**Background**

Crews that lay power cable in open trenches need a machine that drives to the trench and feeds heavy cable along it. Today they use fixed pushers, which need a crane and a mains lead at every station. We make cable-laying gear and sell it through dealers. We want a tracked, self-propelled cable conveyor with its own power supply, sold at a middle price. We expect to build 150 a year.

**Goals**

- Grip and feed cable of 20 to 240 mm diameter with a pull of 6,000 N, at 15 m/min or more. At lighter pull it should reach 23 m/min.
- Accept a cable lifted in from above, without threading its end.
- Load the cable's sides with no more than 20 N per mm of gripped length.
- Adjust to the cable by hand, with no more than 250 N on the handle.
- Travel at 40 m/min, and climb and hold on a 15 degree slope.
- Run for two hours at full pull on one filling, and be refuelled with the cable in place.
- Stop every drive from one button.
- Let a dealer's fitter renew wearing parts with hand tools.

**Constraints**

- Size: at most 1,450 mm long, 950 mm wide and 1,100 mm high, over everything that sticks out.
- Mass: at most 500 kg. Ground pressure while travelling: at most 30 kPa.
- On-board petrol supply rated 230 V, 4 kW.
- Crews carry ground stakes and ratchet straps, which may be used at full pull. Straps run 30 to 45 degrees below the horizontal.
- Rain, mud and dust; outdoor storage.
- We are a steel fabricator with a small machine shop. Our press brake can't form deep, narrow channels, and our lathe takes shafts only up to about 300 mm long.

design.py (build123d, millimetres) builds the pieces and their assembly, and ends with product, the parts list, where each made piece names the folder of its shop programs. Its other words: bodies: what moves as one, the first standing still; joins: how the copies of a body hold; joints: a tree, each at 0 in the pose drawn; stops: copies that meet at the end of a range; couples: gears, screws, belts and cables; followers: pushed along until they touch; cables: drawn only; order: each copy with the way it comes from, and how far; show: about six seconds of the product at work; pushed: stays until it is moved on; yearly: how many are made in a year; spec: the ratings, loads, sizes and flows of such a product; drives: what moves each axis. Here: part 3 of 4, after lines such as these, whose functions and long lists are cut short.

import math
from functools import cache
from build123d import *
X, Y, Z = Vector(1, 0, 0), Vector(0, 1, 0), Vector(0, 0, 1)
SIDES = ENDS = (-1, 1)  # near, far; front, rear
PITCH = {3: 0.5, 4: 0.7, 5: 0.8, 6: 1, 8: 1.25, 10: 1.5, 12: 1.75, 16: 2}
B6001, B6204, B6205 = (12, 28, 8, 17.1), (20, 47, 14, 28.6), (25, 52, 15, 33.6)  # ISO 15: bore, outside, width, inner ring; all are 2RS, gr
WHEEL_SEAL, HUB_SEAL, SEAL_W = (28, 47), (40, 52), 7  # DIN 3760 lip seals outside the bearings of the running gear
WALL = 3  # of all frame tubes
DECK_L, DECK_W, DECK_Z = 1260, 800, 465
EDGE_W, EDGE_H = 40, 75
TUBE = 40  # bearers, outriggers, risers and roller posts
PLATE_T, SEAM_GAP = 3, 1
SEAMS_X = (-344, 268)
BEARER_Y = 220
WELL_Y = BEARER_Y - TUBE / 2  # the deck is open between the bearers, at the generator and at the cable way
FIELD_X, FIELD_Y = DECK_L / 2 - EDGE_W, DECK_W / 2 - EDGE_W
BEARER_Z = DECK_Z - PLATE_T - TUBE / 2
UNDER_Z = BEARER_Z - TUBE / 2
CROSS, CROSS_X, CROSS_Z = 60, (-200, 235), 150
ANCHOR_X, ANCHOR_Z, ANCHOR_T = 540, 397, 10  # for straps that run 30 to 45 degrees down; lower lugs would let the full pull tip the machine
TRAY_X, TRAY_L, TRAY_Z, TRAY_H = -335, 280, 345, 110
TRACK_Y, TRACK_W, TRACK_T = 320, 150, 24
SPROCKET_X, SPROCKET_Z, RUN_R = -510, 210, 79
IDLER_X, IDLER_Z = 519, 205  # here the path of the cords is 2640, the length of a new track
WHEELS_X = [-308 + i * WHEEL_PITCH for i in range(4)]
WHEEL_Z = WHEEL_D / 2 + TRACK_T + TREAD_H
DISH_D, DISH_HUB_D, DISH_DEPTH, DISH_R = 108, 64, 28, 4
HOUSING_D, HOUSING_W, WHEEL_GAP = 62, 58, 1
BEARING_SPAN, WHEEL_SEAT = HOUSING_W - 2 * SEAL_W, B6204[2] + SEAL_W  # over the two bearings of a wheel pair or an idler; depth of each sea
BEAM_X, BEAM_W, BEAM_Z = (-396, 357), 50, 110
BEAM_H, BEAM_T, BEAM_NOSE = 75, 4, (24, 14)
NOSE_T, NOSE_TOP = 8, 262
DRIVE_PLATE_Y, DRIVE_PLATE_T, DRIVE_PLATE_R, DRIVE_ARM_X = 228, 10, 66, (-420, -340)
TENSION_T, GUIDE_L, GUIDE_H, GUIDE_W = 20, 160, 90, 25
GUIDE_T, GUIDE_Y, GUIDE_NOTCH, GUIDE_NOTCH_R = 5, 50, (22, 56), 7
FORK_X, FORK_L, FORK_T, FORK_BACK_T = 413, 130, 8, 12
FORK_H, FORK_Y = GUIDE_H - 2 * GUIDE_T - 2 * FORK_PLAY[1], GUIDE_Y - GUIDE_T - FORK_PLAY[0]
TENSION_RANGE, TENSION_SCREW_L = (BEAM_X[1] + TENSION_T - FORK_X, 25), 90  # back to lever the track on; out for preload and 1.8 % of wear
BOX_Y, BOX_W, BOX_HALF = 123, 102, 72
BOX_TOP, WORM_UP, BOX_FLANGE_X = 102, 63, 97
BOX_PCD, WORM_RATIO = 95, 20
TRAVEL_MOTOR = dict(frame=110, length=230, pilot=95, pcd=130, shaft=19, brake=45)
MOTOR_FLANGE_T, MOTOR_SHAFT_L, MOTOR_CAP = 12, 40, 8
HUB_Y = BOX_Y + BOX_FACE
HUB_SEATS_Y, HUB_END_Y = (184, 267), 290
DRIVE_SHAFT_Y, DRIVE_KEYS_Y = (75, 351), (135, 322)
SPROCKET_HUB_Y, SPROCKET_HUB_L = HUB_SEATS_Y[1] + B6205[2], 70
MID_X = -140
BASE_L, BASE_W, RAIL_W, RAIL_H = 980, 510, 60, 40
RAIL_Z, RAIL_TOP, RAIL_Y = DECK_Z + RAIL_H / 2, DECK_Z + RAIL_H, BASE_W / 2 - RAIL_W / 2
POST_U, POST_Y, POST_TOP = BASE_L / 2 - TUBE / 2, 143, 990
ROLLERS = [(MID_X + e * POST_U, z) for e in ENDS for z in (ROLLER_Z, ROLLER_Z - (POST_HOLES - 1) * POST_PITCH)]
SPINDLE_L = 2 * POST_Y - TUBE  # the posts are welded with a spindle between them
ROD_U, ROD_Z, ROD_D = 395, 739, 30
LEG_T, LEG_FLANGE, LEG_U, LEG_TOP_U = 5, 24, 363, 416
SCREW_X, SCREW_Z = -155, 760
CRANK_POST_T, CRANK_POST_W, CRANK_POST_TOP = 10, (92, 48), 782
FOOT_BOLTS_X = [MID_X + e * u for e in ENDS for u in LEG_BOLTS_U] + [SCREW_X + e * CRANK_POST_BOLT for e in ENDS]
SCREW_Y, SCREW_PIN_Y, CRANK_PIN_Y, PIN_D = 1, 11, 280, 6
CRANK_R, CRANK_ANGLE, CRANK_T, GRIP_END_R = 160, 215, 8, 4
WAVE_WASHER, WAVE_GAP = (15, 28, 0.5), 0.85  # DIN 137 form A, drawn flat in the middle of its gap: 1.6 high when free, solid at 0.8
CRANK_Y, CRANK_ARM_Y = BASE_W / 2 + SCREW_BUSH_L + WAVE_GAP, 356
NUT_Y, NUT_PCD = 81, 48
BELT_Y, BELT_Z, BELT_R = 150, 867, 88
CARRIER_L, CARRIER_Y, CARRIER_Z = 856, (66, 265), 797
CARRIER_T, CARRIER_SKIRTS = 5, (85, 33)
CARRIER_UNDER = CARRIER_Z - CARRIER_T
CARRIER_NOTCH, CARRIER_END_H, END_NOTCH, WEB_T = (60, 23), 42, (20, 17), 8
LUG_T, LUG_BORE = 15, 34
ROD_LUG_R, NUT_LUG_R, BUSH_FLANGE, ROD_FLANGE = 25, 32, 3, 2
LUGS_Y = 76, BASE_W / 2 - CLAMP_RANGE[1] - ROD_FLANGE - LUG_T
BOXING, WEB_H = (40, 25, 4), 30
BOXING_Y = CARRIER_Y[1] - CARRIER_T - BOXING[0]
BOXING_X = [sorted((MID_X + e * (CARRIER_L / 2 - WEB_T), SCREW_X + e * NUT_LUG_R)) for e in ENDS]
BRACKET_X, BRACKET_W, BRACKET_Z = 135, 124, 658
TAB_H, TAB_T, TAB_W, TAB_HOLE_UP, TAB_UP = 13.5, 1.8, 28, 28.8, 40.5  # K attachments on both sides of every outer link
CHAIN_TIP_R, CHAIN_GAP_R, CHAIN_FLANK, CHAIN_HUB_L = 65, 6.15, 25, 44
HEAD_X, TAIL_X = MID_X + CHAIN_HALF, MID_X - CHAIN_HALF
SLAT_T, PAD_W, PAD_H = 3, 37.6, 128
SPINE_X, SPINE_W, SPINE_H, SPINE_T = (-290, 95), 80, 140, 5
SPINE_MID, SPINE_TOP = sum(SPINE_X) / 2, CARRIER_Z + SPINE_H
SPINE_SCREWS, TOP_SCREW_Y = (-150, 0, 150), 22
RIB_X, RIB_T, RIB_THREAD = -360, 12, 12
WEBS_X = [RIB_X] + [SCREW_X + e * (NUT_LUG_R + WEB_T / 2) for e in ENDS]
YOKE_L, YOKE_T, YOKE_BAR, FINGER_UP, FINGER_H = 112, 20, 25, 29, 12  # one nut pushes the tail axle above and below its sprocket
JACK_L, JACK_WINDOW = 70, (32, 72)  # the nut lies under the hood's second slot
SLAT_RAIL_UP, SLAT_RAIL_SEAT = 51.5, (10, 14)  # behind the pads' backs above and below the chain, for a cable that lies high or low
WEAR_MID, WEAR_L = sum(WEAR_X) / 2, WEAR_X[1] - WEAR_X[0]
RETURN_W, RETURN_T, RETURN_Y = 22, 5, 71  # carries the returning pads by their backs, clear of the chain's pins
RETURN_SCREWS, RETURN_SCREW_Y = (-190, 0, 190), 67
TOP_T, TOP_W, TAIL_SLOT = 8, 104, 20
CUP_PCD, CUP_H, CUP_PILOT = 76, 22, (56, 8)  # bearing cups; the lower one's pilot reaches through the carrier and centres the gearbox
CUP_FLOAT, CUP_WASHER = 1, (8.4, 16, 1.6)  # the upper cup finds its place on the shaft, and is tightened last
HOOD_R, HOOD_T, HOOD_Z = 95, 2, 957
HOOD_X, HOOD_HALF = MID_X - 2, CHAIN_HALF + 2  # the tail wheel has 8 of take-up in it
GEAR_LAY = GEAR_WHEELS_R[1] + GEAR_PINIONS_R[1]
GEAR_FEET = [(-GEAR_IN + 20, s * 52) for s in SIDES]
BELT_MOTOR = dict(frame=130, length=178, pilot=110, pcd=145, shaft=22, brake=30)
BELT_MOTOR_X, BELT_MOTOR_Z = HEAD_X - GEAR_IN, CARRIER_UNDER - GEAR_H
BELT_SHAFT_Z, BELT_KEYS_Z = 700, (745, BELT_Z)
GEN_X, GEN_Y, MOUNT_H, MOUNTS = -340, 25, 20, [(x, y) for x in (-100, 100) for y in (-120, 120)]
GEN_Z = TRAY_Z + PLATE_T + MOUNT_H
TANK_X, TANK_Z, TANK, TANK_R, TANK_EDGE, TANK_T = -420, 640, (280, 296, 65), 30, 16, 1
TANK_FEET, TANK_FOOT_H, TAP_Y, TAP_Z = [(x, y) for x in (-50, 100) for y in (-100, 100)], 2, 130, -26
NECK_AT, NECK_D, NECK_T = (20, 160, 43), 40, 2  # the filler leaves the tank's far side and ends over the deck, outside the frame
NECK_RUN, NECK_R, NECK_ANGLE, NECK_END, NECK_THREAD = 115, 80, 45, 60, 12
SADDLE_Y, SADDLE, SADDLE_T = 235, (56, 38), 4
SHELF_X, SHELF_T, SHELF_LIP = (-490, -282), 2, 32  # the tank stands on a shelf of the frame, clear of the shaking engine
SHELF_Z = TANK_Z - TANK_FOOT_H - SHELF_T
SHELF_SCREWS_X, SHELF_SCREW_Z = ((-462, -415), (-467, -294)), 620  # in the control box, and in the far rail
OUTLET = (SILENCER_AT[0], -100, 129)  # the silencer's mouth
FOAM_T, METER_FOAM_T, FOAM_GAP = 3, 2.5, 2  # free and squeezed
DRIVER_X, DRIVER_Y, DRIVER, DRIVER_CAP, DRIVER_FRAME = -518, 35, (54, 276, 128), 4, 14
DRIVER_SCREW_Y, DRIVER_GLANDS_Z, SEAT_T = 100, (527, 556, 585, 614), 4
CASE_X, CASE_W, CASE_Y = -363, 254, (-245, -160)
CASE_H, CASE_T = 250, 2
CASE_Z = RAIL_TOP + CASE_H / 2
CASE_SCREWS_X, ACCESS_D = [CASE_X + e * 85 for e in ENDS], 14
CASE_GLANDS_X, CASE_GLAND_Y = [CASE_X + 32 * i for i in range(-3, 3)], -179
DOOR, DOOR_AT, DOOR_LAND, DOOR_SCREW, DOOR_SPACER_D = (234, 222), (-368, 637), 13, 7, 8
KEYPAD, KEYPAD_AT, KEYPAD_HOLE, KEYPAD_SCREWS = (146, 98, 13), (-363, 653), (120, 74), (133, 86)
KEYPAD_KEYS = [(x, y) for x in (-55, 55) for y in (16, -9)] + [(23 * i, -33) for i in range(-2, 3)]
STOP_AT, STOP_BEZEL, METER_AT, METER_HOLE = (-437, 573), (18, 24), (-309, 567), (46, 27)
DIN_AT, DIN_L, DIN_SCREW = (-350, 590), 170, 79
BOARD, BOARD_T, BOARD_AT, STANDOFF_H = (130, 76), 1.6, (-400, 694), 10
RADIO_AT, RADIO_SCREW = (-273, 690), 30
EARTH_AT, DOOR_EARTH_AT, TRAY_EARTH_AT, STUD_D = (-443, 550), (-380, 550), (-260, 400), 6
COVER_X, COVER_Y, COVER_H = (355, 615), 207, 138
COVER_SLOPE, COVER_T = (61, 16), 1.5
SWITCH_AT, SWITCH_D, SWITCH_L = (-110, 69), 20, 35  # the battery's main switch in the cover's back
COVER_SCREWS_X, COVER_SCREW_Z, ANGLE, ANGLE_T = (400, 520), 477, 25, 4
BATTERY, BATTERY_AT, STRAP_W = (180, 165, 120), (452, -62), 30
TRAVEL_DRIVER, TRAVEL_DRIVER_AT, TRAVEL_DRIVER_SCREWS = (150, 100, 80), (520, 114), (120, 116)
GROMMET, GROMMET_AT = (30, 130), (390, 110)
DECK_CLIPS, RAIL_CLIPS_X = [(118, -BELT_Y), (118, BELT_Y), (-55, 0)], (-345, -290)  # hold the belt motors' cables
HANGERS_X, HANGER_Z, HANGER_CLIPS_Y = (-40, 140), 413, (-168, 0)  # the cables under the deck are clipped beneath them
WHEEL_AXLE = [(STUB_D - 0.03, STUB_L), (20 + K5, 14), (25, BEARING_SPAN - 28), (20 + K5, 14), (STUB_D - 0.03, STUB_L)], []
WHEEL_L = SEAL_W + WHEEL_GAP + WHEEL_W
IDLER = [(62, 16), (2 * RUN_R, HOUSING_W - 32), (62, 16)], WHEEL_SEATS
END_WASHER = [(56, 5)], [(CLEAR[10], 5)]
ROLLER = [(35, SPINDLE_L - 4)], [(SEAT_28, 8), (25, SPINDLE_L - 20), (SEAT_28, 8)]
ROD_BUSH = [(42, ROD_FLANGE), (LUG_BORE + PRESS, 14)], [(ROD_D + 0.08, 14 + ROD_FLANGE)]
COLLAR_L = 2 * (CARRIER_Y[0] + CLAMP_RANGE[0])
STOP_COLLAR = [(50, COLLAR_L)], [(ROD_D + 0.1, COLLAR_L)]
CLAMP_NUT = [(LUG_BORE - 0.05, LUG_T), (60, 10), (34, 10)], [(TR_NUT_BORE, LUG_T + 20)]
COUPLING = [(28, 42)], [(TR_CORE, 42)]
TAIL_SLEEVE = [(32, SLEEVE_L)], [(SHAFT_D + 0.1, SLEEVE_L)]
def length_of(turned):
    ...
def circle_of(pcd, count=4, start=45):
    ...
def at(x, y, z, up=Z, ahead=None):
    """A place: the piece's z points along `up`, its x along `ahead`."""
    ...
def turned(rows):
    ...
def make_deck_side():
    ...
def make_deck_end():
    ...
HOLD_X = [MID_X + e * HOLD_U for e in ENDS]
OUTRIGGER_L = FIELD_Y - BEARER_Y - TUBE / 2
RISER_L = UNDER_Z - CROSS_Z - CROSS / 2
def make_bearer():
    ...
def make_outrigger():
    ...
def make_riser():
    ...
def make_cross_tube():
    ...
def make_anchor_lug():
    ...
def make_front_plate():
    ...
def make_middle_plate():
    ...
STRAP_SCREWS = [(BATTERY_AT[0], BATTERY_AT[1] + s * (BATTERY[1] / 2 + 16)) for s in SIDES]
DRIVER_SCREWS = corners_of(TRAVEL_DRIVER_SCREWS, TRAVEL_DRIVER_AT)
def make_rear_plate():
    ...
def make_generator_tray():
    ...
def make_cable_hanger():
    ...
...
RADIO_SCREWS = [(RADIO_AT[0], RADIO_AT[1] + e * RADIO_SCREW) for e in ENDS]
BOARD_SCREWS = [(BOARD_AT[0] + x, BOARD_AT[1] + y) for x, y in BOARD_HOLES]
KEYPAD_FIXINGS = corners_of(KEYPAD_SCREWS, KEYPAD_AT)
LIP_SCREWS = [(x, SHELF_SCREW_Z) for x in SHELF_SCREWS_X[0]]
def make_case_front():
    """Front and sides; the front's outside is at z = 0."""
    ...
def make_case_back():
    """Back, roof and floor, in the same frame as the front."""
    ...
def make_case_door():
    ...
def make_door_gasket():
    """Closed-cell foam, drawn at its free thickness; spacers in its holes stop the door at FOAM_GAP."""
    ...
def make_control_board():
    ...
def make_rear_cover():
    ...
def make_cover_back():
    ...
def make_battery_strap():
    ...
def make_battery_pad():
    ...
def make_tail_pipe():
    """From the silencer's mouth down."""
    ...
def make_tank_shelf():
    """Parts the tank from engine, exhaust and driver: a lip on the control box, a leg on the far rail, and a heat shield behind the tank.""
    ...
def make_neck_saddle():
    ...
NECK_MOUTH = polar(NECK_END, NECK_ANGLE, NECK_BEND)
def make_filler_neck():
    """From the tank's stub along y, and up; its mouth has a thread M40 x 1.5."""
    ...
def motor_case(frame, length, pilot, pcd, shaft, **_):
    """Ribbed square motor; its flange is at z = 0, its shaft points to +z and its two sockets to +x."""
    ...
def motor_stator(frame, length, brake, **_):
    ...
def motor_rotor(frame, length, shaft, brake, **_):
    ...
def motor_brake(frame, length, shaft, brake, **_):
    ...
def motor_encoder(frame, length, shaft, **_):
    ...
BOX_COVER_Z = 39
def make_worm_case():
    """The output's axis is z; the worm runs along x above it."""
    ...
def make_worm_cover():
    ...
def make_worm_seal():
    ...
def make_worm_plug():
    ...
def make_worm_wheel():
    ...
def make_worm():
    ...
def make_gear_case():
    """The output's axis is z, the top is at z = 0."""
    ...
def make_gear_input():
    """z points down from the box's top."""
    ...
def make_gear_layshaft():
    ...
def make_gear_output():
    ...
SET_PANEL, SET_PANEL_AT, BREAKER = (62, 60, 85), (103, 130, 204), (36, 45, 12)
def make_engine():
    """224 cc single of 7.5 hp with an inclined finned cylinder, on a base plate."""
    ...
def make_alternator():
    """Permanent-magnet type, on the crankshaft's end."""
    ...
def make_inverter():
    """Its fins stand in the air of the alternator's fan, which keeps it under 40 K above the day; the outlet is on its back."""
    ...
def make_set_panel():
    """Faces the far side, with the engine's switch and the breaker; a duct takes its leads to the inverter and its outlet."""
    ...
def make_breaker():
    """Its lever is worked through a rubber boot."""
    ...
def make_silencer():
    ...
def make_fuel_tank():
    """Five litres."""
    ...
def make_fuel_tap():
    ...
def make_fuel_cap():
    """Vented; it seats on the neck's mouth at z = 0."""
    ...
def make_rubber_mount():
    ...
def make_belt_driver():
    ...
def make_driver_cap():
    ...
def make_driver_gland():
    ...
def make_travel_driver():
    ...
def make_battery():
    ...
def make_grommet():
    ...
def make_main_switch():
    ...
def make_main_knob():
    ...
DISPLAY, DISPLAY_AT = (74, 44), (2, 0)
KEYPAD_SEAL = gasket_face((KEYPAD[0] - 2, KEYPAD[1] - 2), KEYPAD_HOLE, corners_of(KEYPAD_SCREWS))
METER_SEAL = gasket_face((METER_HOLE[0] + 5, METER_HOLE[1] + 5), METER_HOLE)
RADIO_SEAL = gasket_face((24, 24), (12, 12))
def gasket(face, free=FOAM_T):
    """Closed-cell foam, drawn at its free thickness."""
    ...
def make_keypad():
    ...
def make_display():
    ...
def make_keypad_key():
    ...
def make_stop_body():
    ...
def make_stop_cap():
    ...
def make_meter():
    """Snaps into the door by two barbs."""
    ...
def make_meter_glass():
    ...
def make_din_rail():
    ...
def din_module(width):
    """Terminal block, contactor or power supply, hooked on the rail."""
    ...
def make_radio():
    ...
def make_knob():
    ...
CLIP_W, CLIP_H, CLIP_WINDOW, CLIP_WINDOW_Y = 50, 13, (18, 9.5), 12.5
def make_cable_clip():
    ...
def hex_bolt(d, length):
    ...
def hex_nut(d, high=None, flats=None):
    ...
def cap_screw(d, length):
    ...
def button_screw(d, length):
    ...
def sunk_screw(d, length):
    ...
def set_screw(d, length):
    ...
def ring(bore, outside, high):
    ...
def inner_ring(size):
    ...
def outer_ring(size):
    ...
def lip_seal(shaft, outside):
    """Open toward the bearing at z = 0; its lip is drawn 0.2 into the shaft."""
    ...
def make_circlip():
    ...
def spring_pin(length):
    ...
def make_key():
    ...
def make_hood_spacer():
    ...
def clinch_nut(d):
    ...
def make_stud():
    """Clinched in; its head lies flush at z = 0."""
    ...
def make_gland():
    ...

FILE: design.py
# ---------------------------------------------------------------- where the copies stand; near ones come first

def upright(x, y, z):
    """For a piece that is drawn as seen from the near side."""
    return at(x, y, z, -Y)


def across(x, y, z, s, way=1):
    """On side s, with the piece's z pointing outward (way 1) or inward (-1)."""
    return at(x, s * y, z, Y * s * way)


def on_belts(points, z, up=Z, ahead=None):
    return [at(x, s * BELT_Y + y, z, up, ahead) for s in SIDES for x, y in points]


def in_case(points, z, flip=False):
    return [upright(x, CASE_Y[0] - z, height) * Rot(180 * flip, 0, 0) for x, height in points]


def on_deck(points, z=0):
    return [at(x, y, DECK_Z + z) for x, y in points]


RODS_X = [MID_X + e * ROD_U for e in ENDS]
HEAD, TAIL, MIDDLE = [(HEAD_X, 0)], [(TAIL_X, 0)], [(MID_X, 0)]
HUB_Z, BACK_Z, WORM_Z = BELT_Z - CHAIN_HUB_L / 2, CASE_T - CASE_D, SPROCKET_Z + WORM_UP
SIDE_Y, TRAVEL_MOTOR_X = BASE_W / 2, SPROCKET_X + BOX_FLANGE_X
CRANK = at(SCREW_X, -CRANK_ARM_Y, SCREW_Z, -Y) * Rot(0, 0, CRANK_ANGLE)
GENERATOR = at(GEN_X, GEN_Y, GEN_Z)
DRIVER_END = DRIVER[1] / 2 + DRIVER_CAP
TANK_PLACE, NECK_PLACE = at(TANK_X, 0, TANK_Z), at(TANK_X, 0, TANK_Z) * Pos(NECK_AT)
SWITCH = at(COVER_X[1], SWITCH_AT[0], DECK_Z + SWITCH_AT[1], X)
MODULES_X = {"Terminal block": [-396], "Contactor": [-366, -334], "Power supply": [-300]}
WORM_BOXES = [upright(SPROCKET_X, s * BOX_Y, SPROCKET_Z) for s in SIDES]
WORM_SIDES = [(s * BOX_Y, j) for s in SIDES for j in ENDS]
TRAVEL_MOTORS = [at(TRAVEL_MOTOR_X, s * BOX_Y, WORM_Z, -X, Y * -s) for s in SIDES]
BELT_MOTORS = on_belts([(BELT_MOTOR_X, 0)], BELT_MOTOR_Z)
WHEEL_FACES = [across(x, TRACK_Y + o * BEARING_SPAN / 2, WHEEL_Z, s, o) for s in SIDES for x in WHEELS_X for o in ENDS]  # of the bearings: inner, outer
IDLER_FACES = [at(IDLER_X, s * TRACK_Y + j * BEARING_SPAN / 2, IDLER_Z, Y * j) for s in SIDES for j in ENDS]
WHEEL_BEARINGS, IDLER_BEARINGS = ([face * Pos(0, 0, -B6204[2]) for face in faces] for faces in (WHEEL_FACES, IDLER_FACES))
HUB_BEARINGS = [across(SPROCKET_X, y, SPROCKET_Z, s) for s in SIDES for y in HUB_SEATS_Y]
HEAD_BEARINGS = [at(HEAD_X, s * BELT_Y, z) for s in SIDES for z in (CARRIER_Z + CUP_H - B6205[2], SPINE_TOP - CUP_H)]
TAIL_BEARINGS = [at(TAIL_X, s * BELT_Y, z) for s in SIDES for z in (HUB_Z, HUB_Z + CHAIN_HUB_L - B6205[2])]
ROLLER_BEARINGS = [across(x, length_of(ROLLER) / 2 - B6001[2], z, s) for x, z in ROLLERS for s in SIDES]
PADS = [chain * slat * Pos(0, 0, SLAT_T) for chain in on_belts(MIDDLE, BELT_Z) for slat in SLATS]
YOKE_X, UPPER_CUP_SCREWS = TAIL_X + TAIL_SLEEVE[0][0][0] / 2, [(HEAD_X + x, y) for x, y in circle_of(CUP_PCD, start=0)]
DOOR_Z = FOAM_GAP + CASE_T
EARTH_STUDS = in_case([EARTH_AT], -CASE_D) + in_case([DOOR_EARTH_AT], DOOR_Z, True) + [upright(TRAY_EARTH_AT[0], WELL_Y, TRAY_EARTH_AT[1])]
CLIPS = ([at(x, y, DECK_Z, Z, X if y else Y) for x, y in DECK_CLIPS] + [at(x, RAIL_Y, RAIL_TOP) for x in RAIL_CLIPS_X]
         + [at(x, y, HANGER_Z, -Z) for x in HANGERS_X for y in HANGER_CLIPS_Y])

PLACES = {
    "Deck side": [at(0, s * (DECK_W - EDGE_W) / 2, DECK_Z - EDGE_H / 2, Z, X * -s) for s in SIDES],
    "Deck end": [at(e * (DECK_L - EDGE_W) / 2, 0, DECK_Z - EDGE_H / 2, Z, Y * e) for e in ENDS],
    "Bearer": [at(0, s * BEARER_Y, BEARER_Z) for s in SIDES],
    "Outrigger": [at(x, s * (FIELD_Y - OUTRIGGER_L / 2), BEARER_Z, Z, Y) for s in SIDES for x in SEAMS_X],
    "Riser": [at(x, s * BEARER_Y, UNDER_Z - RISER_L / 2, X, Z) for s in SIDES for x in CROSS_X],
    "Cross tube": [at(x, 0, CROSS_Z, Z, Y * e) for e, x in zip(ENDS, CROSS_X)],
    "Front plate": [at(0, 0, DECK_Z - PLATE_T * (s > 0), Z * s) for s in SIDES],
    "Middle plate": on_deck([(0, 0)], -PLATE_T),
    "Rear plate": on_deck([(0, 0)], -PLATE_T),
    "Generator tray": [at(TRAY_X, 0, TRAY_Z)],
    "Cable hanger": [at(x, 0, HANGER_Z) for x in HANGERS_X],
    "Battery stop": [at(BATTERY_AT[0] + e * BATTERY[0] / 2, BATTERY_AT[1], DECK_Z, X * e, Y * e) for e in ENDS],
    "Near beam": [at(0, -TRACK_Y, BEAM_Z)], "Far beam": [at(0, TRACK_Y, BEAM_Z)],
    "Beam cheek": [upright(0, s * (TRACK_Y - (BEAM_W - BEAM_T) / 2), BEAM_Z) for s in SIDES],
    "Nose plate": [at(BEAM_X[0] - NOSE_T / 2, 0, 0, X * s, Y * s) for s in SIDES],
    "Drive plate": [upright(SPROCKET_X, s * (DRIVE_PLATE_Y + DRIVE_PLATE_T / 2), SPROCKET_Z) for s in SIDES],
    "Tension plate": [at(BEAM_X[1], s * TRACK_Y, IDLER_Z, X) for s in SIDES],
    "Idler guide": [at(BEAM_X[1] + TENSION_T, s * TRACK_Y + j * GUIDE_Y, IDLER_Z, Y * -j) for s in SIDES for j in ENDS],
    "Wheel housing": [across(x, TRACK_Y - HOUSING_W / 2, WHEEL_Z, s) for s in SIDES for x in WHEELS_X],
    "Cover angle": [at(COVER_ANGLE_X, s * (COVER_Y - COVER_T), DECK_Z, Z, X * -s) for s in SIDES],
    "Anchor lug": [upright(e * ANCHOR_X, s * (WELL_Y - ANCHOR_T / 2), ANCHOR_Z) for s in SIDES for e in ENDS],
    "Deck nut": [at(*p, DECK_Z - PLATE_T, -Z) for p in STRAP_SCREWS + DRIVER_SCREWS],

    "Wheel axle": [across(x, TRACK_Y - length_of(WHEEL_AXLE) / 2, WHEEL_Z, s) for s in SIDES for x in WHEELS_X],
    "Road wheel": WHEEL_FACES[1::2], "Inner wheel": WHEEL_FACES[::2], "Wheel screw": [face * Pos(0, 0, WHEEL_L - DISH_DEPTH) for face in WHEEL_FACES[::2]],
    "Wheel bearing inner": WHEEL_BEARINGS, "Wheel bearing outer": WHEEL_BEARINGS, "Wheel seal": WHEEL_FACES,
    "Idler": [across(IDLER_X, TRACK_Y - length_of(IDLER) / 2, IDLER_Z, s) for s in SIDES],
    "Idler bearing inner": IDLER_BEARINGS, "Idler bearing outer": IDLER_BEARINGS, "Idler seal": IDLER_FACES,
    "Idler axle": [across(IDLER_X, TRACK_Y - FORK_Y, IDLER_Z, s) for s in SIDES],
    "Idler spacer": IDLER_FACES,
    "Fork cheek": [at(FORK_X, s * TRACK_Y + j * (FORK_Y - FORK_T / 2), IDLER_Z, Y * j) for s in SIDES for j in ENDS],
    "Fork back": [at(FORK_X, s * TRACK_Y, IDLER_Z, X) for s in SIDES],
    "Tension screw": [at(FORK_X - TENSION_SCREW_L, s * TRACK_Y, IDLER_Z, -X) for s in SIDES],
    "Tension nut": [at(BEAM_X[1], s * TRACK_Y, IDLER_Z, -X) for s in SIDES],
    "Track": [upright(0, s * TRACK_Y, 0) for s in SIDES],

    "Drive hub": [across(SPROCKET_X, HUB_Y, SPROCKET_Z, s) for s in SIDES],
    "Hub bearing inner": HUB_BEARINGS, "Hub bearing outer": HUB_BEARINGS,
    "Hub seal": [across(SPROCKET_X, HUB_END_Y - SEAL_W, SPROCKET_Z, s) for s in SIDES], "Circlip": [across(SPROCKET_X, HUB_SEATS_Y[0], SPROCKET_Z, s, -1) for s in SIDES],
    "Hub screw": [across(SPROCKET_X, DRIVE_PLATE_Y + DRIVE_PLATE_T, SPROCKET_Z, s) * Pos(p) for s in SIDES for p in circle_of(BOX_PCD)],
    "Drive shaft": [across(SPROCKET_X, DRIVE_SHAFT_Y[0], SPROCKET_Z, s) for s in SIDES],
    "Drive key": [across(SPROCKET_X, y, SPROCKET_Z, s) for s in SIDES for y in DRIVE_KEYS_Y],
    "Sprocket hub": [across(SPROCKET_X, SPROCKET_HUB_Y, SPROCKET_Z, s) for s in SIDES],
    "Track sprocket": [at(SPROCKET_X, s * TRACK_Y, SPROCKET_Z, Y, -X) for s in SIDES],
    "End washer": [across(SPROCKET_X, SPROCKET_HUB_Y + SPROCKET_HUB_L, SPROCKET_Z, s) for s in SIDES],
    "End screw": [across(SPROCKET_X, SPROCKET_HUB_Y + SPROCKET_HUB_L + length_of(END_WASHER), SPROCKET_Z, s) for s in SIDES],
    "Worm case": WORM_BOXES, "Worm wheel": WORM_BOXES,
    "Worm cover": [at(SPROCKET_X, y, SPROCKET_Z, Y * j) for y, j in WORM_SIDES],
    "Worm seal": [at(SPROCKET_X, y + j * BOX_COVER_Z, SPROCKET_Z, Y * j) for y, j in WORM_SIDES],
    "Worm plug": [at(SPROCKET_X - 30, y + j * BOX_COVER_Z, SPROCKET_Z + 70, Y * j) for y, j in WORM_SIDES],
    "Worm": [at(SPROCKET_X, s * BOX_Y, WORM_Z, X, Y * -s) for s in SIDES],
    **{f"Travel {part}": TRAVEL_MOTORS for part in ("motor", "stator", "rotor", "brake", "encoder")},
    "Travel motor screw": [m * Location((*p, -MOTOR_FLANGE_T), (180, 0, 0)) for m in TRAVEL_MOTORS for p in circle_of(TRAVEL_MOTOR["pcd"])],

    "Near rail": [at(MID_X, -RAIL_Y, RAIL_Z)], "Far rail": [at(MID_X, RAIL_Y, RAIL_Z, Z, -X)],
    "Base end": [at(MID_X + e * (BASE_L - RAIL_W) / 2, 0, RAIL_Z, Z, Y * e) for e in ENDS],
    "Thread bush": [across(x, SIDE_Y, RAIL_Z, s, -1) for s in SIDES for x in FOOT_BOLTS_X] + [at(x, s * BEARER_Y, DECK_Z - PLATE_T, -Z) for s in SIDES for x in HOLD_X],
    "Driver seat": [at(DRIVER_X - TUBE / 2, 0, RAIL_TOP, -Z, Y)],
    "Roller post": [at(MID_X + e * POST_U, s * POST_Y, RAIL_TOP, Y, Z) for e in ENDS for s in SIDES],
    "Deck screw": [at(x, s * BEARER_Y, DECK_Z + WALL) for s in SIDES for x in HOLD_X],
    "Right leg": [at(MID_X, s * SIDE_Y, 0, Y * s, X * -s) for s in SIDES],
    "Left leg": [at(MID_X, s * SIDE_Y, 0, Y * -s, X * s) for s in SIDES],
    "Leg bolt": [across(x, SIDE_Y + LEG_T, RAIL_Z, s) for s in SIDES for x in FOOT_BOLTS_X[:4]],
    "Crank post": [at(SCREW_X, s * SIDE_Y, SCREW_Z, Y * s, X * -s) for s in SIDES],

    "Post bolt": [across(x, SIDE_Y + CRANK_POST_T, RAIL_Z, s) for s in SIDES for x in FOOT_BOLTS_X[4:]],
    "Guide rod": [at(x, -SIDE_Y, ROD_Z, Y) for x in RODS_X],
    "Rod bolt": [across(x, SIDE_Y + LEG_T, ROD_Z, s) for s in SIDES for x in RODS_X],
    "Stop collar": [at(x, -COLLAR_L / 2, ROD_Z, Y, -Z) for x in RODS_X],
    "Collar screw": [at(x, 0, ROD_Z - STOP_COLLAR[0][0][0] / 2, -Z) for x in RODS_X],
    "Left screw": [across(SCREW_X, SCREW_Y, SCREW_Z, -1)], "Right screw": [across(SCREW_X, SCREW_Y, SCREW_Z, 1)],
    "Left nut": [across(SCREW_X, NUT_Y, SCREW_Z, -1)], "Right nut": [across(SCREW_X, NUT_Y, SCREW_Z, 1)],
    "Nut screw": [across(SCREW_X, NUT_Y + LUG_T + CLAMP_NUT[0][1][1], SCREW_Z, s) * Pos(p) for s in SIDES for p in circle_of(NUT_PCD)],
    "Screw coupling": [at(SCREW_X, -length_of(COUPLING) / 2, SCREW_Z, Y)],
    "Coupling pin": [at(SCREW_X - 14, s * SCREW_PIN_Y, SCREW_Z, X) for s in SIDES],
    "Screw bush": [at(SCREW_X, y, SCREW_Z, -Y) for y in (BUSH_FLANGE - SIDE_Y, SIDE_Y + CRANK_POST_T + BUSH_FLANGE)],
    "Wave washer": [across(SCREW_X, CRANK_Y - (WAVE_GAP + WAVE_WASHER[2]) / 2, SCREW_Z, -1)], "Crank hub": [across(SCREW_X, CRANK_Y, SCREW_Z, -1)],
    "Crank pin": [at(SCREW_X - 14, -CRANK_PIN_Y, SCREW_Z, X)],
    "Crank arm": [CRANK], "Crank grip": [CRANK * Pos(CRANK_R, 0)],
    "Guide roller": [at(x, -length_of(ROLLER) / 2, z, Y) for x, z in ROLLERS],
    "Roller spindle": [at(x, -SPINDLE_L / 2, z, Y) for x, z in ROLLERS],
    "Roller bearing inner": ROLLER_BEARINGS, "Roller bearing outer": ROLLER_BEARINGS,
    "Knob": [across(x, POST_Y + TUBE / 2, z, s) for x, z in ROLLERS for s in SIDES],

    "Near carrier": on_belts(MIDDLE, CARRIER_Z)[:1], "Far carrier": on_belts(MIDDLE, CARRIER_Z)[1:],
    "Carrier end": [at(MID_X + e * (CARRIER_L - WEB_T) / 2, s * sum(CARRIER_Y) / 2, CARRIER_UNDER, X * s, Y * s) for s in SIDES for e in ENDS],
    "Carrier web": [at(x, s * (CARRIER_Y[0] + CARRIER_T), CARRIER_UNDER, X * s, Y * s) for s in SIDES for x in WEBS_X],
    **{name: [at(sum(ends) / 2, s * BOXING_Y, CARRIER_UNDER - BOXING[1], Z, X * s) for s in SIDES] for name, ends in zip(("Tail angle", "Head angle"), BOXING_X)},
    "Rod lug": [upright(x, s * (y + LUG_T / 2), ROD_Z) for s in SIDES for y in LUGS_Y for x in RODS_X],
    "Rod bush": [across(x, y, ROD_Z, s, way) for s in SIDES for y, way in ((LUGS_Y[0] - ROD_FLANGE, 1), (LUGS_Y[1] + LUG_T + ROD_FLANGE, -1)) for x in RODS_X],
    "Nut lug": [upright(SCREW_X, s * (NUT_Y + LUG_T / 2), SCREW_Z) for s in SIDES],
    "Window bracket": [upright(BRACKET_X, s * (CARRIER_Y[1] - CARRIER_T / 2), 0) for s in SIDES],
    "Spine": [at(SPINE_MID, s * BELT_Y, BELT_Z, Z, X * s) for s in SIDES],
    "Tension rib": on_belts([(RIB_X, 0)], BELT_Z, X),
    "Wear rail": [across(SPINE_MID, BELT_Y - SPINE_W / 2, BELT_Z, s, -1) for s in SIDES],
    "Rail screw": [across(SPINE_MID + x, BELT_Y - SPINE_W / 2 - SUNK_Z + 0.1, BELT_Z, s, -1) for s in SIDES for x in SPINE_SCREWS],
    "Slat rail": [at(SPINE_MID, s * (BELT_Y - SPINE_W / 2), BELT_Z + e * SLAT_RAIL_UP, Z * -s) for s in SIDES for e in ENDS],
    "Slat rail screw": [across(SPINE_MID + x, BELT_Y - SPINE_W / 2 - SLAT_RAIL_SEAT[1], BELT_Z + e * SLAT_RAIL_UP, s, -1) for s in SIDES for e in ENDS for x in SPINE_SCREWS],
    "Return guide": [at(WEAR_MID, s * (BELT_Y + RETURN_SCREW_Y), CARRIER_Z, Z, X * s) for s in SIDES],
    "Return screw": [at(WEAR_MID + x, s * (BELT_Y + RETURN_SCREW_Y), CARRIER_Z + RETURN_T - 0.1) for s in SIDES for x in RETURN_SCREWS],
    "Top plate": on_belts(MIDDLE, SPINE_TOP),
    "Top screw": on_belts(TOP_SCREWS, SPINE_TOP + TOP_T),
    "Bearing cup": [at(HEAD_X, s * BELT_Y, BELT_Z + e * (SPINE_H / 2 + CUP_PILOT[1]), Z * -e) for s in SIDES for e in ENDS],
    "Lower cup screw": on_belts([(HEAD_X + x, y) for x, y in circle_of(CUP_PCD)], CARRIER_Z + CUP_H),
    "Cup washer": on_belts(UPPER_CUP_SCREWS, SPINE_TOP + TOP_T), "Upper cup screw": on_belts(UPPER_CUP_SCREWS, SPINE_TOP + TOP_T + CUP_WASHER[2]),
    "Head bearing inner": HEAD_BEARINGS, "Head bearing outer": HEAD_BEARINGS,
    "Belt shaft": on_belts(HEAD, BELT_SHAFT_Z),
    "Belt key": [at(HEAD_X, s * BELT_Y, z) for s in SIDES for z in BELT_KEYS_Z],
    "Head sprocket": on_belts(HEAD, HUB_Z), "Head sleeve": on_belts(HEAD, HUB_Z + CHAIN_HUB_L),
    "Tail sprocket": on_belts(TAIL, HUB_Z),
    "Tail bearing inner": TAIL_BEARINGS, "Tail bearing outer": TAIL_BEARINGS,
    "Tail axle": on_belts(TAIL, CARRIER_UNDER),
    "Tail sleeve": [at(TAIL_X, s * BELT_Y, z) for s in SIDES for z in (CARRIER_Z, HUB_Z + CHAIN_HUB_L)],
    "Tail bolt": on_belts(TAIL, SPINE_TOP + TOP_T), "Tail yoke": [upright(YOKE_X, s * BELT_Y, BELT_Z) for s in SIDES],
    "Jack screw": on_belts([(RIB_X - RIB_T / 2, 0)], BELT_Z, -X), "Jack nut": on_belts([(YOKE_X + YOKE_L, 0)], BELT_Z, X),
    "Chain": on_belts(MIDDLE, BELT_Z),
    "Belt pad": PADS, "Pad back": PADS, "Pad screw": [pad * Location((*p, -SLAT_T - TAB_T), (180, 0, 0)) for pad in PADS for p in PAD_SCREWS],
    "Gear case": on_belts(HEAD, CARRIER_UNDER), "Gear output": on_belts(HEAD, CARRIER_UNDER),
    "Gear layshaft": on_belts([(HEAD_X - GEAR_LAY, 0)], CARRIER_UNDER),
    "Gear input": on_belts([(BELT_MOTOR_X, 0)], CARRIER_UNDER, -Z),
    "Gear screw": on_belts([(HEAD_X + x, y) for x, y in GEAR_FEET], CARRIER_Z),
    **{f"Belt {part}": BELT_MOTORS for part in ("motor", "stator", "rotor", "brake", "encoder")},
    "Belt motor screw": [m * Location((*p, -MOTOR_FLANGE_T), (180, 0, 0)) for m in BELT_MOTORS for p in circle_of(BELT_MOTOR["pcd"])],
    "Hood top": [at(HOOD_X, s * BELT_Y, HOOD_Z - HOOD_T / 2, Z * s) for s in SIDES],
    "Hood skirt": [at(HOOD_X, s * BELT_Y, HOOD_Z - HOOD_T - SKIRT_H, Z, X * s) for s in SIDES],
    "Hood spacer": on_belts(HOOD_SCREWS, SPINE_TOP + TOP_T), "Hood screw": on_belts(HOOD_SCREWS, HOOD_Z),

    **{name: [GENERATOR] for name in ("Engine", "Alternator", "Inverter", "Set panel", "Silencer")}, "Tail pipe": [GENERATOR * Pos(OUTLET)],
    "Breaker": [GENERATOR * at(SET_PANEL_AT[0], SET_PANEL_AT[1] + SET_PANEL[1] / 2, SET_PANEL_AT[2] + 12, Y)],
    "Tank shelf": [at(0, 0, SHELF_Z)], "Neck saddle": [upright(TANK_X + NECK_AT[0], SADDLE_Y, SHELF_Z + SHELF_T)], "Shelf nut": in_case(LIP_SCREWS, -CASE_D - SHELF_T, True),
    "Shelf screw": in_case(LIP_SCREWS, BACK_Z) + [across(x, SIDE_Y + SHELF_T, RAIL_Z, 1) for x in SHELF_SCREWS_X[1]],
    "Fuel tank": [TANK_PLACE], "Fuel tap": [TANK_PLACE * Pos(0, TAP_Y)], "Tank bolt": [at(TANK_X + x, y, SHELF_Z, -Z) for x, y in TANK_FEET],
    "Filler neck": [NECK_PLACE], "Fuel cap": [NECK_PLACE * Location((0, *NECK_MOUTH), (NECK_ANGLE - 90, 0, 0))],
    "Rubber mount": [GENERATOR * Pos(*p, -MOUNT_H) for p in MOUNTS],
    "Mount bolt": [at(GEN_X + x, GEN_Y + y, TRAY_Z, -Z) for x, y in MOUNTS],
    "Belt driver": [at(DRIVER_X, DRIVER_Y, RAIL_TOP)],
    "Driver cap": [at(DRIVER_X, DRIVER_Y + s * DRIVER[1] / 2, RAIL_TOP + DRIVER[2] / 2, Y * s) for s in SIDES],
    "Driver gland": [at(DRIVER_X, DRIVER_Y + s * DRIVER_END, z, Y * s) for s in SIDES for z in DRIVER_GLANDS_Z[1 - s:]],
    "Driver bolt": [at(DRIVER_X, DRIVER_Y + s * DRIVER_SCREW_Y, RAIL_TOP - SEAT_T, -Z) for s in SIDES],
    "Case front": in_case([(CASE_X, CASE_Z)], 0), "Case back": in_case([(CASE_X, CASE_Z)], 0), "Case door": in_case([(CASE_X, CASE_Z)], FOAM_GAP),
    "Door gasket": in_case([(CASE_X, CASE_Z)], FOAM_GAP - FOAM_T), "Door spacer": in_case(DOOR_SCREWS, 0),
    "Door nut": in_case(DOOR_SCREWS, -CASE_T, True), "Back nut": in_case(DIN_SCREWS + RADIO_SCREWS, -CASE_D, True),
    "Case nut": [at(x, -RAIL_Y, RAIL_TOP + CASE_T) for x in CASE_SCREWS_X], "Case screw": [at(x, -RAIL_Y, RAIL_TOP - WALL, -Z) for x in CASE_SCREWS_X],
    "Door screw": in_case(DOOR_SCREWS, DOOR_Z),
    "Gland": [at(x, CASE_GLAND_Y, RAIL_TOP, -Z) for x in CASE_GLANDS_X],
    "Gland nut": [at(x, CASE_GLAND_Y, RAIL_TOP + CASE_T) for x in CASE_GLANDS_X],
    "Keypad": in_case([KEYPAD_AT], DOOR_Z), "Keypad gasket": in_case([KEYPAD_AT], DOOR_Z),
    "Display": [p * Pos(DISPLAY_AT) for p in in_case([KEYPAD_AT], DOOR_Z + KEYPAD[2] - 3)],
    "Keypad key": [p * Pos(key) for p in in_case([KEYPAD_AT], DOOR_Z + KEYPAD[2]) for key in KEYPAD_KEYS],
    "Keypad screw": in_case(KEYPAD_FIXINGS, FOAM_GAP, True),
    "Stop button": in_case([STOP_AT], DOOR_Z - 26), "Stop cap": in_case([STOP_AT], DOOR_Z + 3), "Stop nut": in_case([STOP_AT], FOAM_GAP, True),
    "Meter": in_case([METER_AT], DOOR_Z), "Meter gasket": in_case([METER_AT], DOOR_Z), "Meter glass": in_case([METER_AT], DOOR_Z + 3),
    "DIN rail": in_case([DIN_AT], BACK_Z), "DIN screw": in_case(DIN_SCREWS, BACK_Z + 1),
    **{name: in_case([(x, DIN_AT[1]) for x in xs], BACK_Z) for name, xs in MODULES_X.items()},
    "Standoff": in_case(BOARD_SCREWS, -CASE_D),
    "Control board": in_case([BOARD_AT], STANDOFF_H - CASE_D),
    "Board screw": in_case(BOARD_SCREWS, STANDOFF_H - CASE_D + BOARD_T),
    "Radio receiver": in_case([RADIO_AT], BACK_Z), "Radio gasket": in_case([RADIO_AT], BACK_Z), "Radio screw": in_case(RADIO_SCREWS, BACK_Z + 2),
    "Earth stud": EARTH_STUDS, "Earth nut": [stud * Pos(0, 0, t) for stud, t in zip(EARTH_STUDS, (CASE_T, CASE_T, PLATE_T))],
    "Battery": on_deck([BATTERY_AT]), "Battery strap": on_deck([BATTERY_AT]), "Strap screw": on_deck(STRAP_SCREWS, CASE_T), "Battery pad": on_deck([BATTERY_AT], BATTERY[2] + FOAM_GAP),
    "Travel driver": on_deck([TRAVEL_DRIVER_AT]), "Travel driver screw": on_deck(DRIVER_SCREWS, 4),
    "Cable clip": CLIPS, "Clip screw": [clip * Pos(0, 0, CLIP_H) for clip in CLIPS],
    "Grommet": on_deck([GROMMET_AT], -PLATE_T),
    "Rear cover": on_deck([(0, 0)]), "Cover back": [at(COVER_X[1] - COVER_T, 0, DECK_Z, X)],
    "Main switch": [SWITCH], "Main knob": [SWITCH], "Switch nut": [SWITCH * Location((0, 0, -COVER_T), (180, 0, 0))],
    "Cover screw": [across(x, COVER_Y, COVER_SCREW_Z, s) for s in SIDES for x in COVER_SCREWS_X],
}


def copies(name, piece):
    return [place * piece for place in PLACES[name]]


if __name__ == "__main__":
    assembly = Compound(children=[
        *copies("Deck side", make_deck_side()),  # Deck side
        *copies("Deck end", make_deck_end()),  # Deck end
        *copies("Bearer", make_bearer()),  # Bearer
        *copies("Outrigger", make_outrigger()),  # Outrigger
        *copies("Riser", make_riser()),  # Riser
        *copies("Cross tube", make_cross_tube()),  # Cross tube
        *copies("Front plate", make_front_plate()),  # Front plate
        *copies("Middle plate", make_middle_plate()),  # Middle plate
        *copies("Rear plate", make_rear_plate()),  # Rear plate
        *copies("Generator tray", make_generator_tray()),  # Generator tray
        *copies("Cable hanger", make_cable_hanger()),  # Cable hanger
        *copies("Battery stop", make_battery_stop()),  # Battery stop
        *copies("Near beam", make_near_beam()),  # Near beam
        *copies("Far beam", make_far_beam()),  # Far beam
        *copies("Beam cheek", make_beam_cheek()),  # Beam cheek
        *copies("Nose plate", make_nose_plate()),  # Nose plate
        *copies("Drive plate", make_drive_plate()),  # Drive plate
        *copies("Tension plate", make_tension_plate()),  # Tension plate
        *copies("Idler guide", make_idler_guide()),  # Idler guide
        *copies("Wheel housing", make_wheel_housing()),  # Wheel housing
        *copies("Cover angle", make_cover_angle()),  # Cover angle
        *copies("Anchor lug", make_anchor_lug()),  # Anchor lug
        *copies("Deck nut", clinch_nut(5)),  # Deck nut
        *copies("Wheel axle", make_wheel_axle()),  # Wheel axle
        *copies("Road wheel", make_road_wheel()),  # Road wheel
        *copies("Inner wheel", make_inner_wheel()),  # Inner wheel
        *copies("Wheel screw", hex_bolt(10, 90)),  # Wheel screw
        *copies("Wheel bearing inner", inner_ring(B6204)),  # Wheel bearing inner
        *copies("Wheel bearing outer", outer_ring(B6204)),  # Wheel bearing outer
        *copies("Wheel seal", lip_seal(*WHEEL_SEAL)),  # Wheel seal
        *copies("Idler", make_idler()),  # Idler
        *copies("Idler bearing inner", inner_ring(B6204)),  # Idler bearing inner
        *copies("Idler bearing outer", outer_ring(B6204)),  # Idler bearing outer
        *copies("Idler seal", lip_seal(*WHEEL_SEAL)),  # Idler seal
        *copies("Idler axle", make_idler_axle()),  # Idler axle
        *copies("Idler spacer", make_idler_spacer()),  # Idler spacer
        *copies("Fork cheek", make_fork_cheek()),  # Fork cheek
        *copies("Fork back", make_fork_back()),  # Fork back
        *copies("Tension screw", hex_bolt(16, TENSION_SCREW_L)),  # Tension screw
        *copies("Tension nut", hex_nut(16, 8)),  # Tension nut
        *copies("Track", make_track()),  # Track
        *copies("Drive hub", make_drive_hub()),  # Drive hub
        *copies("Hub bearing inner", inner_ring(B6205)),  # Hub bearing inner
        *copies("Hub bearing outer", outer_ring(B6205)),  # Hub bearing outer
        *copies("Hub seal", lip_seal(*HUB_SEAL)),  # Hub seal
        *copies("Circlip", make_circlip()),  # Circlip
        *copies("Hub screw", cap_screw(8, 75)),  # Hub screw
        *copies("Drive shaft", make_drive_shaft()),  # Drive shaft
        *copies("Drive key", make_key()),  # Drive key
        *copies("Sprocket hub", make_sprocket_hub()),  # Sprocket hub
        *copies("Track sprocket", make_track_sprocket()),  # Track sprocket
        *copies("End washer", make_end_washer()),  # End washer
        *copies("End screw", cap_screw(10, 25)),  # End screw
        *copies("Worm case", make_worm_case()),  # Worm case
        *copies("Worm wheel", make_worm_wheel()),  # Worm wheel
        *copies("Worm cover", make_worm_cover()),  # Worm cover
        *copies("Worm seal", make_worm_seal()),  # Worm seal
        *copies("Worm plug", make_worm_plug()),  # Worm plug
        *copies("Worm", make_worm()),  # Worm
        *copies("Travel motor", motor_case(**TRAVEL_MOTOR)),  # Travel motor
        *copies("Travel stator", motor_stator(**TRAVEL_MOTOR)),  # Travel stator
        *copies("Travel rotor", motor_rotor(**TRAVEL_MOTOR)),  # Travel rotor
        *copies("Travel brake", motor_brake(**TRAVEL_MOTOR)),  # Travel brake
        *copies("Travel encoder", motor_encoder(**TRAVEL_MOTOR)),  # Travel encoder
        *copies("Travel motor screw", cap_screw(8, 25)),  # Travel motor screw
        *copies("Near rail", make_near_rail()),  # Near rail
        *copies("Far rail", make_far_rail()),  # Far rail
        *copies("Base end", make_base_end()),  # Base end
        *copies("Thread bush", make_thread_bush()),  # Thread bush
        *copies("Driver seat", make_driver_seat()),  # Driver seat
        *copies("Roller post", make_roller_post()),  # Roller post
        *copies("Deck screw", cap_screw(12, 25)),  # Deck screw
        *copies("Right leg", make_right_leg()),  # Right leg
        *copies("Left leg", make_left_leg()),  # Left leg
        *copies("Leg bolt", hex_bolt(12, 25)),  # Leg bolt
        *copies("Crank post", make_crank_post()),  # Crank post
        *copies("Post bolt", hex_bolt(12, 30)),  # Post bolt
        *copies("Guide rod", make_guide_rod()),  # Guide rod
        *copies("Rod bolt", hex_bolt(12, 30)),  # Rod bolt
        *copies("Stop collar", make_stop_collar()),  # Stop collar
        *copies("Collar screw", set_screw(8, 10)),  # Collar screw
        *copies("Left screw", make_left_screw()),  # Left screw
        *copies("Right screw", make_right_screw()),  # Right screw
        *copies("Left nut", make_left_nut()),  # Left nut
        *copies("Right nut", make_right_nut()),  # Right nut
        *copies("Nut screw", cap_screw(6, 25)),  # Nut screw
        *copies("Screw coupling", make_screw_coupling()),  # Screw coupling
        *copies("Coupling pin", spring_pin(28)),  # Coupling pin
        *copies("Screw bush", make_screw_bush()),  # Screw bush
        *copies("Wave washer", ring(*WAVE_WASHER)),  # Wave washer
        *copies("Crank hub", make_crank_hub()),  # Crank hub
        *copies("Crank pin", spring_pin(28)),  # Crank pin
        *copies("Crank arm", make_crank_arm()),  # Crank arm
        *copies("Crank grip", make_crank_grip()),  # Crank grip
        *copies("Guide roller", make_guide_roller()),  # Guide roller
        *copies("Roller spindle", make_roller_spindle()),  # Roller spindle
        *copies("Roller bearing inner", inner_ring(B6001)),  # Roller bearing inner
        *copies("Roller bearing outer", outer_ring(B6001)),  # Roller bearing outer
        *copies("Knob", make_knob()),  # Knob
        *copies("Near carrier", make_near_carrier()),  # Near carrier
        *copies("Far carrier", make_far_carrier()),  # Far carrier
        *copies("Carrier end", make_carrier_end()),  # Carrier end
        *copies("Carrier web", make_carrier_web()),  # Carrier web
        *copies("Tail angle", make_tail_angle()),  # Tail angle
        *copies("Head angle", make_head_angle()),  # Head angle
        *copies("Rod lug", make_rod_lug()),  # Rod lug
        *copies("Rod bush", turned(ROD_BUSH)),  # Rod bush
        *copies("Nut lug", make_nut_lug()),  # Nut lug
        *copies("Window bracket", make_window_bracket()),  # Window bracket
        *copies("Spine", make_spine()),  # Spine
        *copies("Tension rib", make_tension_rib()),  # Tension rib
        *copies("Slat rail", make_slat_rail()),  # Slat rail
        *copies("Slat rail screw", cap_screw(5, 20)),  # Slat rail screw
        *copies("Return guide", make_return_guide()),  # Return guide
        *copies("Return screw", sunk_screw(5, 8)),  # Return screw
        *copies("Wear rail", make_wear_rail()),  # Wear rail
        *copies("Rail screw", sunk_screw(5, 20)),  # Rail screw
        *copies("Top plate", make_top_plate()),  # Top plate
        *copies("Top screw", cap_screw(5, 16)),  # Top screw
        *copies("Bearing cup", make_bearing_cup()),  # Bearing cup
        *copies("Lower cup screw", cap_screw(8, 40)),  # Lower cup screw
        *copies("Cup washer", ring(*CUP_WASHER)),  # Cup washer
        *copies("Upper cup screw", cap_screw(8, 25)),  # Upper cup screw
        *copies("Head bearing inner", inner_ring(B6205)),  # Head bearing inner
        *copies("Head bearing outer", outer_ring(B6205)),  # Head bearing outer
        *copies("Belt shaft", make_belt_shaft()),  # Belt shaft
        *copies("Belt key", make_key()),  # Belt key
        *copies("Head sprocket", make_head_sprocket()),  # Head sprocket
        *copies("Head sleeve", make_head_sleeve()),  # Head sleeve
        *copies("Tail sprocket", make_tail_sprocket()),  # Tail sprocket
        *copies("Tail bearing inner", inner_ring(B6205)),  # Tail bearing inner
        *copies("Tail bearing outer", outer_ring(B6205)),  # Tail bearing outer
        *copies("Tail axle", make_tail_axle()),  # Tail axle
        *copies("Tail sleeve", make_tail_sleeve()),  # Tail sleeve
        *copies("Tail bolt", hex_bolt(12, 25)),  # Tail bolt
        *copies("Tail yoke", make_tail_yoke()),  # Tail yoke
        *copies("Jack screw", hex_bolt(12, JACK_L)),  # Jack screw
        *copies("Jack nut", hex_nut(12, 14.4)),  # Jack nut
        *copies("Chain", make_chain()),  # Chain
        *copies("Belt pad", make_belt_pad()),  # Belt pad
        *copies("Pad back", make_pad_back()),  # Pad back
        *copies("Pad screw", button_screw(5, 5)),  # Pad screw
        *copies("Gear case", make_gear_case()),  # Gear case
        *copies("Gear output", make_gear_output()),  # Gear output
        *copies("Gear layshaft", make_gear_layshaft()),  # Gear layshaft
        *copies("Gear input", make_gear_input()),  # Gear input
        *copies("Gear screw", cap_screw(8, 20)),  # Gear screw
        *copies("Belt motor", motor_case(**BELT_MOTOR)),  # Belt motor
        *copies("Belt stator", motor_stator(**BELT_MOTOR)),  # Belt stator
        *copies("Belt rotor", motor_rotor(**BELT_MOTOR)),  # Belt rotor
        *copies("Belt brake", motor_brake(**BELT_MOTOR)),  # Belt brake
        *copies("Belt encoder", motor_encoder(**BELT_MOTOR)),  # Belt encoder
        *copies("Belt motor screw", cap_screw(8, 25)),  # Belt motor screw
        *copies("Hood top", make_hood_top()),  # Hood top
        *copies("Hood skirt", make_hood_skirt()),  # Hood skirt
        *copies("Hood spacer", make_hood_spacer()),  # Hood spacer
        *copies("Hood screw", button_screw(5, 8)),  # Hood screw
        *copies("Engine", make_engine()),  # Engine
        *copies("Alternator", make_alternator()),  # Alternator
        *copies("Inverter", make_inverter()),  # Inverter
        *copies("Set panel", make_set_panel()),  # Set panel
        *copies("Breaker", make_breaker()),  # Breaker
        *copies("Silencer", make_silencer()),  # Silencer
        *copies("Tail pipe", make_tail_pipe()),  # Tail pipe
        *copies("Tank shelf", make_tank_shelf()),  # Tank shelf
        *copies("Neck saddle", make_neck_saddle()),  # Neck saddle
        *copies("Shelf nut", clinch_nut(5)),  # Shelf nut
        *copies("Shelf screw", cap_screw(5, 8)),  # Shelf screw
        *copies("Fuel tank", make_fuel_tank()),  # Fuel tank
        *copies("Fuel tap", make_fuel_tap()),  # Fuel tap
        *copies("Tank bolt", hex_bolt(6, 10)),  # Tank bolt
        *copies("Filler neck", make_filler_neck()),  # Filler neck
        *copies("Fuel cap", make_fuel_cap()),  # Fuel cap
        *copies("Rubber mount", make_rubber_mount()),  # Rubber mount
        *copies("Mount bolt", hex_bolt(8, 12)),  # Mount bolt
        *copies("Belt driver", make_belt_driver()),  # Belt driver
        *copies("Driver cap", make_driver_cap()),  # Driver cap
        *copies("Driver gland", make_driver_gland()),  # Driver gland
        *copies("Driver bolt", hex_bolt(6, 12)),  # Driver bolt
        *copies("Case front", make_case_front()),  # Case front
        *copies("Case back", make_case_back()),  # Case back
        *copies("Case door", make_case_door()),  # Case door
        *copies("Door gasket", make_door_gasket()),  # Door gasket
        *copies("Door spacer", ring(4.3, DOOR_SPACER_D, FOAM_GAP)),  # Door spacer
        *copies("Door nut", clinch_nut(4)),  # Door nut
        *copies("Back nut", clinch_nut(4)),  # Back nut
        *copies("Case nut", clinch_nut(6)),  # Case nut
        *copies("Case screw", cap_screw(6, 12)),  # Case screw
        *copies("Door screw", button_screw(4, 10)),  # Door screw
        *copies("Gland", make_gland()),  # Gland
        *copies("Gland nut", hex_nut(16, 8)),  # Gland nut
        *copies("Keypad", make_keypad()),  # Keypad
        *copies("Keypad gasket", gasket(KEYPAD_SEAL)),  # Keypad gasket
        *copies("Display", make_display()),  # Display
        *copies("Keypad key", make_keypad_key()),  # Keypad key
        *copies("Keypad screw", cap_screw(4, 10)),  # Keypad screw
        *copies("Stop button", make_stop_body()),  # Stop button
        *copies("Stop cap", make_stop_cap()),  # Stop cap
        *copies("Stop nut", hex_nut(16, 8)),  # Stop nut
        *copies("Meter", make_meter()),  # Meter
        *copies("Meter gasket", gasket(METER_SEAL, METER_FOAM_T)),  # Meter gasket
        *copies("Meter glass", make_meter_glass()),  # Meter glass

        *copies("DIN rail", make_din_rail()),  # DIN rail
        *copies("DIN screw", cap_screw(4, 6)),  # DIN screw
        *copies("Terminal block", din_module(18)),  # Terminal block
        *copies("Contactor", din_module(18)),  # Contactor
        *copies("Power supply", din_module(45)),  # Power supply
        *copies("Standoff", ring(3, 4.2, STANDOFF_H)),  # Standoff
        *copies("Control board", make_control_board()),  # Control board
        *copies("Board screw", cap_screw(3, 6)),  # Board screw
        *copies("Radio receiver", make_radio()),  # Radio receiver
        *copies("Radio gasket", gasket(RADIO_SEAL)),  # Radio gasket
        *copies("Radio screw", cap_screw(4, 8)),  # Radio screw
        *copies("Earth stud", make_stud()),  # Earth stud
        *copies("Earth nut", hex_nut(6)),  # Earth nut
        *copies("Battery", make_battery()),  # Battery
        *copies("Battery strap", make_battery_strap()),  # Battery strap
        *copies("Battery pad", make_battery_pad()),  # Battery pad
        *copies("Strap screw", cap_screw(5, 8)),  # Strap screw
        *copies("Travel driver", make_travel_driver()),  # Travel driver
        *copies("Travel driver screw", cap_screw(5, 10)),  # Travel driver screw
        *copies("Cable clip", make_cable_clip()),  # Cable clip
        *copies("Clip screw", cap_screw(3, 16)),  # Clip screw
        *copies("Grommet", make_grommet()),  # Grommet
        *copies("Rear cover", make_rear_cover()),  # Rear cover
        *copies("Cover back", make_cover_back()),  # Cover back
        *copies("Main switch", make_main_switch()),  # Main switch
        *copies("Main knob", make_main_knob()),  # Main knob
        *copies("Switch nut", hex_nut(20, 10)),  # Switch nut
        *copies("Cover screw", button_screw(4, 8)),  # Cover screw
    ])


# ---------------------------------------------------------------- the product

GREEN, BLACK_PAINT, BLACK_STEEL, BLACK_PLASTIC, GREY_PLASTIC = "#0aa50f paint", "#1c1b1c paint", "blackened steel", "#1d1b1e plastic", "#8e95a3 plastic"
BRIGHT, ZINC, NICKEL = "steel", "zinc steel", "nickel"
STEEL, S355, SHEET, C45, FREE_CUTTING, BRONZE = "mild steel S235", "structural steel S355", "steel DC01", "steel C45", "free-cutting steel 11SMnPb30", "phosphor bronze"
ALLOY, WEAR_STEEL, ACETAL = "alloy steel 42CrMo4", "wear steel 450 HB", "acetal (POM)"
KEY, SPRING_PIN = "parallel key DIN 6885 8 x 7 x 40", "spring pin ISO 8752 6 x 28"
WORM_BOX = "worm gearbox size 63, 20:1, hollow shaft 25"
GEAR_BOX = "two-stage spur gearbox 31:1, 300 N m, hollow shaft 25"
TRAVEL_SERVO = "servo motor 110 frame, 230 V 1.1 kW, 6 N m at 1750 rpm, with brake 24 V 0.8 A 5 N m and encoder"
BELT_SERVO = "servo motor 130 frame, 230 V 1.5 kW, 9.6 N m at 1500 rpm, 2000 rpm at most, with brake 24 V and encoder"
GENERATOR_SET = "petrol inverter generator set 230 V 4 kW (3.5 kW continuous), 224 cc, with silencer, engine switch and two-pole main breaker C16 with 30 mA residual-current trip"
FUEL_TANK = "petrol tank 5 L with side stub 40 and tap"
BELT_DRIVER = "two-channel servo driver 230 V 2 x 1.5 kW, IP65, with power-factor correction, current limit, braking resistor and brake outputs"
PANEL, STOP = "operator panel with display and nine keys, 24 V, RS-485, IP65 with gasket", "latching stop button 16 mm, 24 V 3 A, IP65"
VOLTMETER, RADIO = "snap-in panel voltmeter 24 V, IP65 with gasket", "radio remote receiver 433 MHz 24 V, with gasket"
MAIN_SWITCH = "rotary battery isolator switch 24 V 10 A, IP65, 20 mm"


def thread(d, start, end, male=False, pitch=None):
    return {"male": male, "d": d, "pitch": pitch or PITCH[d], "from": start, "to": end}


def tapped(d, points, z0, z1):
    return [thread(d, (*p, z0), (*p, z1)) for p in points]


def bought(name, finish, material=None, grams=None, threads=None):
    return {key: value for key, value in dict(bought=name, finish=finish, material=material, grams=grams, threads=threads).items() if value}


GREEN_STEELWORK = [
    "Deck side", "Deck end", "Bearer", "Outrigger", "Riser", "Cross tube", "Front plate", "Middle plate", "Rear plate", "Generator tray", "Cable hanger", "Battery stop",
    "Near beam", "Far beam", "Beam cheek", "Nose plate", "Drive plate", "Tension plate", "Idler guide", "Wheel housing", "Cover angle", "Anchor lug", "Drive hub",
    "Near rail", "Far rail", "Base end", "Thread bush", "Driver seat", "Roller post", "Right leg", "Left leg", "Crank hub", "Crank arm", "Crank grip", "Near carrier",
    "Far carrier", "Rod lug", "Nut lug", "Window bracket", "Top plate", "Tank shelf", "Neck saddle", "Filler neck"]
